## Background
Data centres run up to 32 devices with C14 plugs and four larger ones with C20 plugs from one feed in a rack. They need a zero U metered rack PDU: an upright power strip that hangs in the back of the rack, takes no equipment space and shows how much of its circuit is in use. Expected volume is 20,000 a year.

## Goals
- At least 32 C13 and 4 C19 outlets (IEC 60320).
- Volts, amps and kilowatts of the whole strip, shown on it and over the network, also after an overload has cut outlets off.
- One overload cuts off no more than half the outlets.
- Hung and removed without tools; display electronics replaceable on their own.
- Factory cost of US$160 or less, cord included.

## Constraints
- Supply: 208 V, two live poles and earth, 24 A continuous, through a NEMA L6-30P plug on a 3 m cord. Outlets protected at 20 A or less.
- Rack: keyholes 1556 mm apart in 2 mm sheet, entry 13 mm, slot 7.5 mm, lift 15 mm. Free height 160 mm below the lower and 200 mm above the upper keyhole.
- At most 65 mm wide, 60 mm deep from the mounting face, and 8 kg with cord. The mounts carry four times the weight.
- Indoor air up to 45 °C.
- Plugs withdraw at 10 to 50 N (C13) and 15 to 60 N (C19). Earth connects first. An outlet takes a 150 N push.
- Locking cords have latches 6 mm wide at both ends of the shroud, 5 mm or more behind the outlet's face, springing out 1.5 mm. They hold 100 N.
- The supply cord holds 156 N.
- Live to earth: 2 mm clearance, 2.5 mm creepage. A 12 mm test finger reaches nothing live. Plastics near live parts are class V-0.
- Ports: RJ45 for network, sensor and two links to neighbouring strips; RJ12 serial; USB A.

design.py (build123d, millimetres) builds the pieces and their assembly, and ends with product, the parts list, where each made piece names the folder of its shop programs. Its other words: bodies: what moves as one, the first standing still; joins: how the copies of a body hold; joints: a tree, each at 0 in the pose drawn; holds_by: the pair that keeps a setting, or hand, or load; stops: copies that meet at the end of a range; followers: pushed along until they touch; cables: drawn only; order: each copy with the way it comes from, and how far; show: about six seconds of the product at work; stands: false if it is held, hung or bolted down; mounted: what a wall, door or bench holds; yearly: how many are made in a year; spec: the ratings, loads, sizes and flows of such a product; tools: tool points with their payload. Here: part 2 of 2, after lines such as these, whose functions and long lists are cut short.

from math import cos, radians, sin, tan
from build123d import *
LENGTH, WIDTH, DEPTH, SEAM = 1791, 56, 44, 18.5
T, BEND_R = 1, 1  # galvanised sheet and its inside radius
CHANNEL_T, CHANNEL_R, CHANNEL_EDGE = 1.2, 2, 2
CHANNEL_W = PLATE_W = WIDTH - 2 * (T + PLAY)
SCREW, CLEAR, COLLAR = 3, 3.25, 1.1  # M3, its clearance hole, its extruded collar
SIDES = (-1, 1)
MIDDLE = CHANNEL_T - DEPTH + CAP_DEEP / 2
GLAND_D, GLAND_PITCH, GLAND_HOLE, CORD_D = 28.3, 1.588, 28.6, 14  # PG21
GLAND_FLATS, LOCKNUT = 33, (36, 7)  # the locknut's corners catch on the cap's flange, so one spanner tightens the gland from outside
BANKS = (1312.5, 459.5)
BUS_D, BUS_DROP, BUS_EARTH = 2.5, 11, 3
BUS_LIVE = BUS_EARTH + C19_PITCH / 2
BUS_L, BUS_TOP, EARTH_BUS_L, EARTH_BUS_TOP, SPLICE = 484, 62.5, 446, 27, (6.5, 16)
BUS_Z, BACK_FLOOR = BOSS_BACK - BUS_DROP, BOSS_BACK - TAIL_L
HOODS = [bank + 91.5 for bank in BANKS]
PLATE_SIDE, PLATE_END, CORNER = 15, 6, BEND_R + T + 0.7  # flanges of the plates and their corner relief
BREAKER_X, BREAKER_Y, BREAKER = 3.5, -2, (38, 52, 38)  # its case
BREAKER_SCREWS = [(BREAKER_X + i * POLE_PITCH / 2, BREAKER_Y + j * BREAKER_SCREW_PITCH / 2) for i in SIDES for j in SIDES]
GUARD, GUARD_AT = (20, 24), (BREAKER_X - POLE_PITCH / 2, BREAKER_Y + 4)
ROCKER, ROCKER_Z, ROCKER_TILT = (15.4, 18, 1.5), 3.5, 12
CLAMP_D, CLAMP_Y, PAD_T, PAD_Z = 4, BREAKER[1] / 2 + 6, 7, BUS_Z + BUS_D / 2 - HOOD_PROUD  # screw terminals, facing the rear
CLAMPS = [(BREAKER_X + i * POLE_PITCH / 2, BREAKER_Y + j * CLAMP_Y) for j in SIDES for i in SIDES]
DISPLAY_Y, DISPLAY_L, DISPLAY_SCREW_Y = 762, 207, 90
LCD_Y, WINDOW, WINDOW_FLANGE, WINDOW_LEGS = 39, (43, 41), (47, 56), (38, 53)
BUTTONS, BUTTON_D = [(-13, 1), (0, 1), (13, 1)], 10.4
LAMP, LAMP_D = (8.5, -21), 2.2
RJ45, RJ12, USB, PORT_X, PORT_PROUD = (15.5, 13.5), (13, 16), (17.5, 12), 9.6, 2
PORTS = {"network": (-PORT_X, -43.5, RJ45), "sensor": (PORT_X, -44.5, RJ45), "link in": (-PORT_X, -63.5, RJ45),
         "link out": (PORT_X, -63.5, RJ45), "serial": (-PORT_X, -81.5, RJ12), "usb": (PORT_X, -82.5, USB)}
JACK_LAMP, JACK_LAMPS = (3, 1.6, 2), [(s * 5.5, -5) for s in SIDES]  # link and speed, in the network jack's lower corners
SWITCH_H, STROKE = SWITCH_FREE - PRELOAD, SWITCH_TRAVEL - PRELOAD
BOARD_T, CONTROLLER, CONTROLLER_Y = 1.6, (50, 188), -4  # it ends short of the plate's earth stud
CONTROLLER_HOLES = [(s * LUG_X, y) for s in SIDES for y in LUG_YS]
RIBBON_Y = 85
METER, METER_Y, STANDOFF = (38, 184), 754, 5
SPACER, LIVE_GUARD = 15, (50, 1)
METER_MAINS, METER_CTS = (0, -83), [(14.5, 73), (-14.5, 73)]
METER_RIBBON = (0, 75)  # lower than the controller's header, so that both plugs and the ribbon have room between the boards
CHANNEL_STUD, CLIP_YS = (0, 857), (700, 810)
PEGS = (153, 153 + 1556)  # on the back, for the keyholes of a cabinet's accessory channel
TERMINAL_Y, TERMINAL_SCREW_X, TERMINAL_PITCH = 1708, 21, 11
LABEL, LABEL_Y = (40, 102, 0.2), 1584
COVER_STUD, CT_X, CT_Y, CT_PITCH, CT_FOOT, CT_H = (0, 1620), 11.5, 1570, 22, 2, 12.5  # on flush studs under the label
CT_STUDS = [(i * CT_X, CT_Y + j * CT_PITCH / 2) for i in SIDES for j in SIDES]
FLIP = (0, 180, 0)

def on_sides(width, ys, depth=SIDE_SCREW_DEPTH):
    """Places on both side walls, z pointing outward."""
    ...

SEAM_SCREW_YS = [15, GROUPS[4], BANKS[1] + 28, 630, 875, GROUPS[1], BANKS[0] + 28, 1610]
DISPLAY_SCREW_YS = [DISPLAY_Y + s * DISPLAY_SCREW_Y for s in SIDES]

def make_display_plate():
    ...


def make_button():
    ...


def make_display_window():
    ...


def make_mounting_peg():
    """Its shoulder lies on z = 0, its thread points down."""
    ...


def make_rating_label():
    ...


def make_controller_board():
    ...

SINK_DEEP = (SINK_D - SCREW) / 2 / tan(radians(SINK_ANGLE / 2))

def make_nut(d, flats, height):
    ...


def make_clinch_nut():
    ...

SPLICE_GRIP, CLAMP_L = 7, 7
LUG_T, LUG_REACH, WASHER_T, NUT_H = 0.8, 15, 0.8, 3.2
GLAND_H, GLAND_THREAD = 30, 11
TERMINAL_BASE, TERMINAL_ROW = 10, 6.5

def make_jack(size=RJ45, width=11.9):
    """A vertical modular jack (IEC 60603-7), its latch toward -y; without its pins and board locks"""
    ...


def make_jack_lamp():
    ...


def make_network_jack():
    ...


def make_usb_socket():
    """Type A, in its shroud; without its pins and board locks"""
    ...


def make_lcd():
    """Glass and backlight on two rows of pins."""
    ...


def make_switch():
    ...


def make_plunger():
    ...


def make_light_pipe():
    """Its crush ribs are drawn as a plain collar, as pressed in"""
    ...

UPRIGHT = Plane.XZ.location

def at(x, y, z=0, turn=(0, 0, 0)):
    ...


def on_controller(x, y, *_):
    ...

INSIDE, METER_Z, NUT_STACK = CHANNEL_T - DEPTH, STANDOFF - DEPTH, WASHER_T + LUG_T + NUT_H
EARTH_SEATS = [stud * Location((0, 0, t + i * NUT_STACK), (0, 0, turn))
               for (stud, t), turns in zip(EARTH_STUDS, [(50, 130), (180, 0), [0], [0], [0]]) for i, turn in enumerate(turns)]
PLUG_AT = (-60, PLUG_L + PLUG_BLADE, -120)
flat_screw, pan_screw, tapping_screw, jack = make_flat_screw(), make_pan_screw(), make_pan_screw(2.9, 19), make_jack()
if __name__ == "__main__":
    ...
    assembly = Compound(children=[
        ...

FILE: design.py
        *[at(x, y, -T - CT_FOOT, FLIP) * make_nut(SCREW, 5.5, 2.4) for x, y in CT_STUDS],  # Transformer nut
        at(0, DISPLAY_Y) * make_display_plate(),  # Display plate-1
        at(0, DISPLAY_Y + LCD_Y) * make_display_window(),  # Display window-1
        *[at(x, DISPLAY_Y + y) * make_button() for x, y in BUTTONS],  # Button

        at(LAMP[0], DISPLAY_Y + LAMP[1]) * make_light_pipe(),  # Light pipe-1
        at(0, DISPLAY_Y, -PLATE_SIDE - BOARD_T) * make_controller_board(),  # Controller board-1
        on_controller(0, LCD_Y) * make_lcd(),  # LCD-1
        *[on_controller(*place) * make_switch() for place in BUTTONS],  # Switch
        *[on_controller(*place) * make_plunger() for place in BUTTONS],  # Switch plunger
        on_controller(*PORTS["network"]) * make_network_jack(),  # Network jack-1
        *[on_controller(*PORTS["network"]) * Pos(*place) * make_jack_lamp() for place in JACK_LAMPS],  # Network lamp
        *[on_controller(*PORTS[name]) * jack for name in ("sensor", "link in", "link out")],  # Link jack
        on_controller(*PORTS["serial"]) * make_jack(RJ12, 9.9),  # Serial jack-1
        on_controller(*PORTS["usb"]) * make_usb_socket(),  # USB socket-1
        *[at(x, DISPLAY_Y + y, -PLATE_SIDE - BOARD_T, FLIP) * pan_screw for x, y in CONTROLLER_HOLES],  # Controller screw
        *[UPRIGHT * place * flat_screw for place in on_sides(WIDTH, DISPLAY_SCREW_YS)],  # Display screw
        *[at(0, y, INSIDE) * make_clinch_nut() for y in PEGS],  # Peg nut
        *[at(0, y, -DEPTH, FLIP) * make_mounting_peg() for y in PEGS],  # Mounting peg
        at(0, LABEL_Y) * make_rating_label(),  # Rating label-1
    ])


FRONT, REAR, UP, DOWN, LEFT, RIGHT = [0, -1, 0], [0, 1, 0], [0, 0, 1], [0, 0, -1], [-1, 0, 0], [1, 0, 0]


def point(x, y, z):
    return [x, -z, y]


def copies(name, last, first=1):
    return [f"{name}-{i}" for i in range(first, last + 1)]


def put(names, way, travel=60):
    return {"put": names, "from": way, "travel": travel}


def from_both_sides(name, count):
    return [put(copies(name, count // 2), LEFT, 15), put(copies(name, count, count // 2 + 1), RIGHT, 15)]


def made(name, material, finish, **more):
    return {name: {"folder": name.lower().replace(" ", "_"), "material": material, "finish": finish, **more}}


def bought(name, what, finish, **more):
    return {name: {"bought": what, "finish": finish, **more}}


def thread(d, pitch, start, end, male=False):
    return {"male": male, "d": d, "pitch": pitch, "from": list(start), "to": list(end)}


def wire(d, colour, *route, ends=(DOWN, DOWN), body="frame"):
    """A cable through points x, y, z of the strip; between its ends it runs along the strip."""
    way = DOWN if route[-1][1] < route[0][1] else UP
    ways = [ends[0]] + [way] * (len(route) - 2) + [ends[1]]
    return {"d": d, "finish": f"{colour} plastic", "through": [[body, point(*p), w] for p, w in zip(route, ways)]}


def terminal(x, row):
    return x, TERMINAL_Y + row * TERMINAL_ROW, -T - TERMINAL_BASE - 3


def line_clamp(bank, side):
    return side * BUS_LIVE, HOODS[bank] + BREAKER_Y + CLAMP_Y, BUS_Z


def lug_barrel(i):
    return tuple((EARTH_SEATS[i - 1] * Pos(LUG_REACH, 0, WASHER_T + 2.6)).position)


def earth_set(i, way):
    return [put([f"{name}-{i}"], way, 30) for name in ("Toothed washer", "Earth lug", "Earth nut")]


def on_meter(x, y):
    return x, METER_Y + y, METER_Z + BOARD_T


def through_ct(side):
    return [(side * CT_X, CT_Y + s * 12, -T - CT_H) for s in (1, -1)]


def behind_bank(x):
    return [(x, HOODS[0] + 70, LANE_Z), (x, DISPLAY_Y + 140, LANE_Z)]


def in_clips(level):
    return [(3.1 + CHANNEL_T - CHANNEL_W / 2, y, INSIDE + 5 + 4 * level) for y in (CLIP_YS[1] + 20, CLIP_YS[0] - 15)]


CORD_END, LANE_Z = LENGTH - GLAND_THREAD - 4, -39.5

CABLES = [
    # Cord, three cores of 10 AWG; of its 3 m the slack is left out
    {"d": CORD_D, "finish": "black rubber", "through": [
        ["frame", point(0, CORD_END, MIDDLE), UP], ["frame", point(0, LENGTH + GLAND_H - 2, MIDDLE), UP],
        ["frame", point(-24, LENGTH + 46, MIDDLE), LEFT], ["frame", point(-64, LENGTH + 36, -62), [0, 0.95, -0.3]],
        ["frame", point(PLUG_AT[0], LENGTH - 50, PLUG_AT[2]), DOWN], ["frame", point(*PLUG_AT), DOWN]]},
    # Earth: cord to the cover's stud, on to the terminal block, and from there by each breaker plate to its bank. Crimps at block and breakers are left out
    wire(4, "green", (0, CORD_END, MIDDLE - 3), (-5, TERMINAL_Y, -32), (-16, 1655, -12), lug_barrel(1)),
    wire(4, "green", lug_barrel(2), (17, 1655, -16), (5, TERMINAL_Y - 15, -26), terminal(0, 1), ends=(UP, FRONT)),
    wire(3.4, "green", terminal(0, -1), (0, TERMINAL_Y - 30, -22), (0, CT_Y, -30), (6, HOODS[0] + 75, -32), lug_barrel(5), ends=(REAR, LEFT)),
    wire(3.4, "green", terminal(0, -1), (-2, TERMINAL_Y - 40, -36), *behind_bank(-12), lug_barrel(3), ends=(REAR, DOWN)),
    wire(3.4, "green", lug_barrel(3), *in_clips(2), (6, HOODS[1] + 75, -30), lug_barrel(6), ends=(LEFT, LEFT)),
    *[wire(3.4, "green", lug_barrel(5 + bank), (BUS_EARTH, y + 36, -38), (BUS_EARTH, y - 38, -38),
           (BUS_EARTH, BANKS[bank] + EARTH_BUS_TOP - SPLICE_GRIP + SPLICE[1], BUS_Z), ends=(RIGHT, DOWN)) for bank, y in enumerate(HOODS)],
    # The display module's bonding lead and its flat ten-way ribbon, drawn round and without their slack for service
    wire(3.4, "green", lug_barrel(4), (19, DISPLAY_Y + 100, -27), lug_barrel(7), ends=(RIGHT, LEFT)),
    wire(4, "grey", (0, DISPLAY_Y + RIBBON_Y, -PLATE_SIDE - BOARD_T), (0, DISPLAY_Y + RIBBON_Y - 9, -27), on_meter(*METER_RIBBON), ends=(REAR, REAR)),
    # Sheathed twin leads of the current transformers, down the right side, away from the feeds
    wire(3, "white", (CT_X + 9, CT_Y - 5, -T - CT_H), *behind_bank(21), (19, METER_Y + 90, -31), on_meter(*METER_CTS[0]), ends=(DOWN, REAR)),
    wire(3, "white", (9 - CT_X, CT_Y - 5, -T - CT_H), (16, CT_Y - 60, -26), *behind_bank(17), (15, METER_Y + 90, -28), (0, METER_Y + 84, -34),
         (-15, METER_Y + 80, -31), on_meter(*METER_CTS[1]), ends=(DOWN, REAR)),
]
for s, colour, first, second, level in ((-1, "black", [(-CT_X, CT_Y, -28)], [(-20, CT_Y, -32)], 0), (1, "red", through_ct(1), through_ct(-1), 1)):
    pole = s * TERMINAL_PITCH
    CABLES += [
        # Each live pole: cord to terminal block, and from there to both breakers. Both red feeds pass through their current transformers, the same way, so that the banks add up.
        wire(4, colour, (s * 3.5, CORD_END, MIDDLE + 2), (pole, TERMINAL_Y + 25, -20), terminal(pole, 1), ends=(DOWN, FRONT)),
        wire(3.4, colour, terminal(pole, -1), (pole, TERMINAL_Y - 30, -22), *first, (s * BUS_LIVE, HOODS[0] + 60, BUS_Z), line_clamp(0, s), ends=(REAR, DOWN)),
        # Breaker 2's feed and the meter's tap are sleeved, as they pass behind the controller
        wire(4, colour, terminal(pole, -1), (pole, TERMINAL_Y - 40, -27), *second, *behind_bank(-21 + 4.5 * level), *in_clips(level),
             (s * BUS_LIVE, HOODS[1] + 60, BUS_Z), line_clamp(1, s), ends=(REAR, DOWN)),
        wire(3.4, colour, line_clamp(1, s), (s * 3.75, METER_Y + METER_MAINS[1] - 20, -32), on_meter(s * 3.75, METER_MAINS[1]), ends=(UP, REAR)),
    ]

PAINT, BLACK, BREAKER_NAME = "#3c3c3f paint", "#343436 plastic", "two-pole hydraulic-magnetic circuit breaker 20 A 250 V, guarded rocker, screw terminals"
SWITCH_NAME = "long-travel tactile switch 6 x 6 x 5, travel 1.3, 3.5 N"
NETWORK_NAME, STEEL = "vertical RJ45 jack with magnetics and two LEDs, 10/100", "galvanised steel DX51D"
FLAT_SCREW = dict(bought="countersunk screw M3 x 6, small head 4.6 across, 90 degrees, T8", finish="blackened steel", material="steel",
                  threads=[thread(SCREW, 0.5, (0, 0, -SINK_DEEP), (0, 0, -6), male=True)])
ON_BOARD = ["LCD-1", "Network jack-1", *copies("Link jack", 3), "Serial jack-1", "USB socket-1"]
KEYS = {"button": "Button", "switch": "Switch plunger"}  # each key's two slides, and what moves on them

# Bus wires 1 and 2 serve bank 1: left pole, right pole
LIVE_BUS = copies("Bus wire", 4)
SOLDER = [[f"Live contact-{i + 1}", LIVE_BUS[i // 18 * 2 + i % 2], "solder"] for i in range(36)]
SOLDER += [[f"Earth contact-{i + 1}", f"Earth bus-{i // 9 + 1}", "solder"] for i in range(18)]
SOLDER += [[f"C19 contact-{i + 1}", LIVE_BUS[i // 6 * 2 + i % 2], "solder"] for i in range(12)]
SOLDER += [[f"C19 earth contact-{i + 1}", f"Earth bus-{i // 3 + 1}", "solder"] for i in range(6)]

product = {
    "name": "Zero U metered rack PDU",
    "yearly": 20000,
    "pieces": {
        **made("Front cover", STEEL, PAINT),
        **made("Rear channel", STEEL, PAINT),
        **made("Top cap", STEEL, PAINT),
        **made("Bottom cap", STEEL, PAINT),
        **made("Breaker plate", STEEL, PAINT),
        **made("Display plate", STEEL, PAINT),
        **made("Outlet body", "PBT-GF30 V0", BLACK),
        **made("C13 boss", "PBT-GF30 V0", BLACK),
        **made("C19 boss", "PBT-GF30 V0", BLACK),
        **made("Outlet back", "PBT-GF30 V0", BLACK),

        **made("Live contact", "phosphor bronze", "tin"),
        **made("Earth contact", "phosphor bronze", "tin"),
        **made("C19 contact", "phosphor bronze", "tin"),
        **made("C19 earth contact", "phosphor bronze", "tin"),
        **made("Bus wire", "copper", "tin"),
        **made("Earth bus", "copper", "tin"),
        **made("Button", "PC-ABS V0", "light grey plastic"),
        **made("Display window", "PC V0", "clear"),
        **made("Mounting peg", "cold-heading steel C10C", "zinc steel"),
        **made("Bank liner", "PC V0", "black plastic"),
        **made("Meter liner", "PC V0", "black plastic"),
        **made("Live guard", "PC V0", "black plastic"),
        **made("Rating label", "PET", "#47474b plastic"),
        **made("Controller board", "FR4", "green"),
        **made("Metering board", "FR4", "green"),
        **{name: FLAT_SCREW for name in ("Seam screw", "Cap screw", "Breaker screw", "Plate screw", "Display screw")},
        "Controller screw": {"bought": "ISO7045 M3x6"},
        "Outlet screw": {"bought": "TAPPING 2.9x19"},
        **{name: {"bought": "ISO7380 M3x6", "finish": "zinc steel"} for name in ("Terminal screw", "Guard screw")},
        "Earth stud": {"bought": "STUD M4x12"},
        "Earth nut": {"bought": "ISO4032 M4"},
        "Standoff": {"bought": f"STANDOFF M3x{STANDOFF}"},
        "Transformer stud": {"bought": "STUD M3x8"},
        "Transformer nut": {"bought": "ISO4032 M3"},
        **{name: {"bought": "CLINCH M4"} for name in ("Peg nut", "Bonding nut")},
        **bought("Earth splice", "crimp butt splice 12 to 10 AWG, under heat-shrink sleeve", "green plastic", material="copper", grams=2),
        **bought("Clamp screw", "terminal screw M4 x 8 with captive wire clamp", "zinc steel", material="steel",
                 threads=[thread(CLAMP_D, 0.7, (0, 0, 0), (0, 0, -CLAMP_L), male=True)]),
        **bought("Cable clip", "self-adhesive cable clip for three wires of 4 mm", "white plastic", material="PA6 V0"),
        **bought("Toothed washer", "toothed lock washer DIN 6798 A 4.3", "zinc steel", material="steel"),
        **bought("Earth lug", "crimp ring terminal M4, 12 to 10 AWG", "tin", material="copper"),
        **bought("Meter spacer", "hexagon spacer M3 x 15, 5.5 across flats, with stud M3 x 6", "zinc steel", material="steel",
                 threads=[thread(SCREW, 0.5, (0, 0, 0), (0, 0, -6), male=True), thread(SCREW, 0.5, (0, 0, SPACER), (0, 0, SPACER - 8))]),
        **bought("Cord gland", "cable gland PG21 with strain relief, for 13 to 18 mm", "black plastic", material="PA6", grams=26,
                 threads=[thread(GLAND_D, GLAND_PITCH, (0, 0, 0), (0, 0, -GLAND_THREAD), male=True)]),
        **bought("Gland locknut", "locknut PG21", "black plastic", material="PA6", threads=[thread(GLAND_D, GLAND_PITCH, (0, 0, 0), (0, 0, LOCKNUT[1]))]),
        **bought("Plug", "NEMA L6-30P mains plug 250 V 30 A on its 3 m cord", "black plastic", material="PVC", grams=160),
        **bought("Breaker", BREAKER_NAME, "#28282a plastic", material="PBT-GF30 V0", grams=130,
                 threads=[thread(SCREW, 0.5, (x, y, -T), (x, y, -T - 7)) for x, y in BREAKER_SCREWS]
                 + [thread(CLAMP_D, 0.7, (x, y, PAD_Z), (x, y, PAD_Z + PAD_T - 1)) for x, y in CLAMPS]),
        **bought("Breaker rocker", BREAKER_NAME, "#444446 plastic", material="PBT-GF30 V0"),
        **bought("Terminal block", "barrier terminal block, 3 ways, 300 V 30 A, M3 inserts", "black plastic", material="PBT-GF30 V0", grams=45,
                 threads=[thread(SCREW, 0.5, (s * TERMINAL_SCREW_X, 0, 0), (s * TERMINAL_SCREW_X, 0, -7)) for s in SIDES]),
        **bought("Current transformer", "current transformer 30 A, 1000:1, with sheathed twin lead", "black plastic", material="PBT-GF30 V0", grams=14),
        **bought("LCD", "graphic LCD display 128 x 128, SPI, LED backlight, 3.3 V 0.1 W", "#8fd0ee plastic", material="glass", grams=18),
        **bought("Switch", SWITCH_NAME, "black plastic", material="PA6"),
        **bought("Switch plunger", SWITCH_NAME, "black plastic", material="PA6"),
        **bought("Light pipe", "press-in light pipe 2 x 13.7 with crush ribs, for a hole of 2.2", "clear", material="PC"),
        **bought("Network jack", NETWORK_NAME, "#2a2a2c plastic", material="PBT-GF30 V0", grams=5),
        **bought("Network lamp", NETWORK_NAME, "white plastic", material="PC"),
        **bought("Link jack", "vertical RJ45 jack", "#2a2a2c plastic", material="PBT-GF30 V0", grams=3),
        **bought("Serial jack", "vertical RJ12 jack", "#2a2a2c plastic", material="PBT-GF30 V0", grams=3),
        **bought("USB socket", "vertical USB type A socket", "#2a2a2c plastic", material="PBT-GF30 V0", grams=3),
    },
    "bodies": {"frame": [], **{f"rocker {i}": [f"Breaker rocker-{i}"] for i in (1, 2)},
               **{f"{name} {i}": [f"{piece}-{i}"] for name, piece in KEYS.items() for i in (1, 2, 3)}},
    "joins": [
        *SOLDER,
        *[[name, "Controller board-1", "solder"] for name in ON_BOARD + copies("Switch", 3)],
        *[[f"Earth splice-{i}", f"Earth bus-{i}", "crimp"] for i in (1, 2)],
        *[[name, "Rear channel-1", "press"] for name in copies("Standoff", 4) + copies("Peg nut", 2)],
        *[[name, "Front cover-1", "press"] for name in copies("Transformer stud", 4) + ["Bonding nut-1"]],
        *[[stud, panel, "press"] for stud, panel in zip(copies("Earth stud", 5), ["Front cover-1", "Rear channel-1", *copies("Breaker plate", 2), "Display plate-1"])],
        ["Light pipe-1", "Display plate-1", "press"],
        *[[name, "Rear channel-1", "glue"] for name in copies("Bank liner", 2) + copies("Cable clip", 2) + ["Meter liner-1"]],
        ["Display window-1", "Display plate-1", "glue"],
        ["Rating label-1", "Front cover-1", "glue"],
    ],
    "joints": [
        *[{"name": f"breaker {i}", "type": "hinge", "on": "frame", "moves": f"rocker {i}", "at": point(GUARD_AT[0], y + GUARD_AT[1], ROCKER_Z), "axis": RIGHT,
           "range": [0, 2 * ROCKER_TILT], "holds_by": [f"Breaker rocker-{i}", f"Breaker-{i}"]} for i, y in enumerate(HOODS, 1)],
        *[{"name": f"{name} {i}", "type": "slide", "on": "frame", "moves": f"{name} {i}", "at": point(x, DISPLAY_Y + y, 0), "axis": REAR, "range": [0, STROKE]}
          for name in KEYS for i, (x, y) in enumerate(BUTTONS, 1)],
    ],
    # Each switch's own spring keeps its plunger on the button, and the button on the plate
    "followers": [{"joint": f"switch {i}", "between": [f"Switch plunger-{i}", f"Button-{i}"], "toward": -1} for i in (1, 2, 3)],
    "stops": [
        *[{"joint": f"breaker {i}", "at": end, "between": [f"Breaker rocker-{i}", f"Breaker-{i}"]} for i in (1, 2) for end in (0, 2 * ROCKER_TILT)],
        *[{"joint": f"button {i}", "at": 0, "between": [f"Button-{i}", "Display plate-1"]} for i in (1, 2, 3)],
        *[{"joint": f"switch {i}", "at": STROKE, "between": [f"Switch plunger-{i}", f"Switch-{i}"]} for i in (1, 2, 3)],
    ],
    "cables": CABLES,
    "order": [
        {"put": ["Front cover-1"]},
        put(["Earth stud-1"] + copies("Transformer stud", 4), FRONT),
        put(["Bonding nut-1"], REAR),
        # The whole power path is built and wired on the open cover
        *[step for i in (1, 2) for step in (
            {"group": f"breaker {i}", "steps": [{"put": [f"Breaker plate-{i}"]}, put([f"Earth stud-{i + 2}"], UP), *earth_set(i + 4, DOWN),
                                                put([f"Breaker-{i}", f"Breaker rocker-{i}"], REAR), put(copies("Breaker screw", 4 * i, 4 * i - 3), FRONT)]},
            put([f"@breaker {i}"], FRONT))],
        *from_both_sides("Plate screw", 8),
        put(copies("Outlet body", 6), FRONT),
        put(copies("C13 boss", 36) + copies("C19 boss", 6), REAR),
        # A bank's contacts stand in a jig and are soldered to its three wires, before any plastic is near
        *[step for i in (1, 2) for step in (
            {"group": f"bus {i}", "steps": [
                {"put": copies("Live contact", 18 * i, 18 * i - 17) + copies("Earth contact", 9 * i, 9 * i - 8)
                 + copies("C19 contact", 6 * i, 6 * i - 5) + copies("C19 earth contact", 3 * i, 3 * i - 2)},
                put(copies("Bus wire", 2 * i, 2 * i - 1) + [f"Earth bus-{i}"], REAR), put([f"Earth splice-{i}"], UP)]},
            put([f"@bus {i}"], REAR))],
        put(copies("Outlet back", 6), REAR),
        put(copies("Outlet screw", 18) + copies("Clamp screw", 8), REAR),
        put(["Terminal block-1"] + copies("Current transformer", 2), REAR),
        put(copies("Terminal screw", 2), FRONT),
        put(copies("Transformer nut", 4), REAR),
        {"group": "inlet", "steps": [{"put": ["Top cap-1"]}, put(["Cord gland-1"], UP), put(["Gland locknut-1"], DOWN)]},
        put(["@inlet"], REAR),
        put(["Cap screw-5"], LEFT, 15), put(["Cap screw-6"], RIGHT, 15),
        *earth_set(1, REAR), *earth_set(2, REAR),
        put(["Bottom cap-1"], REAR),
        {"group": "channel", "steps": [
            {"put": ["Rear channel-1"]},
            put(copies("Standoff", 4) + ["Earth stud-2"], REAR),
            put(copies("Peg nut", 2), FRONT),
            put(copies("Bank liner", 2) + ["Meter liner-1"], FRONT),
            put(["Metering board-1"] + copies("Cable clip", 2), FRONT),
            put(copies("Meter spacer", 4), FRONT)]},
        put(["@channel"], REAR),
        *from_both_sides("Seam screw", 2 * len(SEAM_SCREW_YS)),
        put(copies("Cap screw", 4), REAR),
        # Through the display's opening: the channel's earth lugs, the meter's tap and plugs, the feeds into their clips
        *earth_set(3, FRONT), *earth_set(4, FRONT),
        # The guard stays in the housing when the display module comes out
        put(["Live guard-1"], FRONT),
        put(copies("Guard screw", 4), FRONT),
        {"group": "controller", "steps": [{"put": ["Controller board-1"]}, put(ON_BOARD + copies("Network lamp", 2), FRONT),
                                          *[put([f"Switch-{i}", f"Switch plunger-{i}"], FRONT) for i in (1, 2, 3)]]},
        {"group": "display", "steps": [{"put": ["Display plate-1"]}, put(["Earth stud-5"], UP), *earth_set(7, DOWN), put(["Light pipe-1"], FRONT),
                                       put(["Display window-1"] + copies("Button", 3), REAR), put(["@controller"], REAR),
                                       put(copies("Controller screw", 6), REAR)]},
        put(["@display"], FRONT),
        *from_both_sides("Display screw", 4),
        put(copies("Mounting peg", 2), REAR),
        put(["Rating label-1"], FRONT),
        put(["Plug-1"], REAR),
    ],
    "show": [
        {"light": True, "seconds": 1},
        *[{"move": {f"button {i}": to}, "seconds": 0.3} for i in (1, 2, 3) for to in (STROKE, 0)],
        *[{"move": {f"breaker {i}": to}, "seconds": 0.8} for to in (2 * ROCKER_TILT, 0) for i in (1, 2)],
    ],
    "stands": False,
    "mounted": copies("Mounting peg", 2),
    "spec": {
        "volts": 208, "ip": 20, "watts": 3,  # its own use; it passes on 4992 VA
        "grams": 6870 - 1300 - 500,
        "mates": [["C13 boss-1", "C13"], ["C19 boss-1", "C19"], ["Network jack-1", "RJ45 jack"], ["Link jack-1", "RJ45 jack"]],
        "swap": {"pull": FRONT, "grip": "Front cover-1", "tools": False},  # a lift of 15 frees the pegs in their keyholes; the way out is forward
        "amps": dict.fromkeys(LIVE_BUS + ["C19 contact-1", "Live contact-1"], 16),
        "live": dict.fromkeys(LIVE_BUS + copies("Clamp screw", 8) + copies("Live contact", 36) + copies("C19 contact", 12), 208),
        # A pull on the cord, a plug pushed home, a locked plug pulled, and four times the weight on the pegs
        "loads": [{"on": "Cord gland-1", "newtons": 156, "way": UP}, {"on": "Outlet body-3", "newtons": 150, "way": REAR},
                  {"on": "Outlet body-3", "newtons": 100, "way": FRONT}, {"on": "Rear channel-1", "newtons": 270, "way": DOWN}],
    },
}
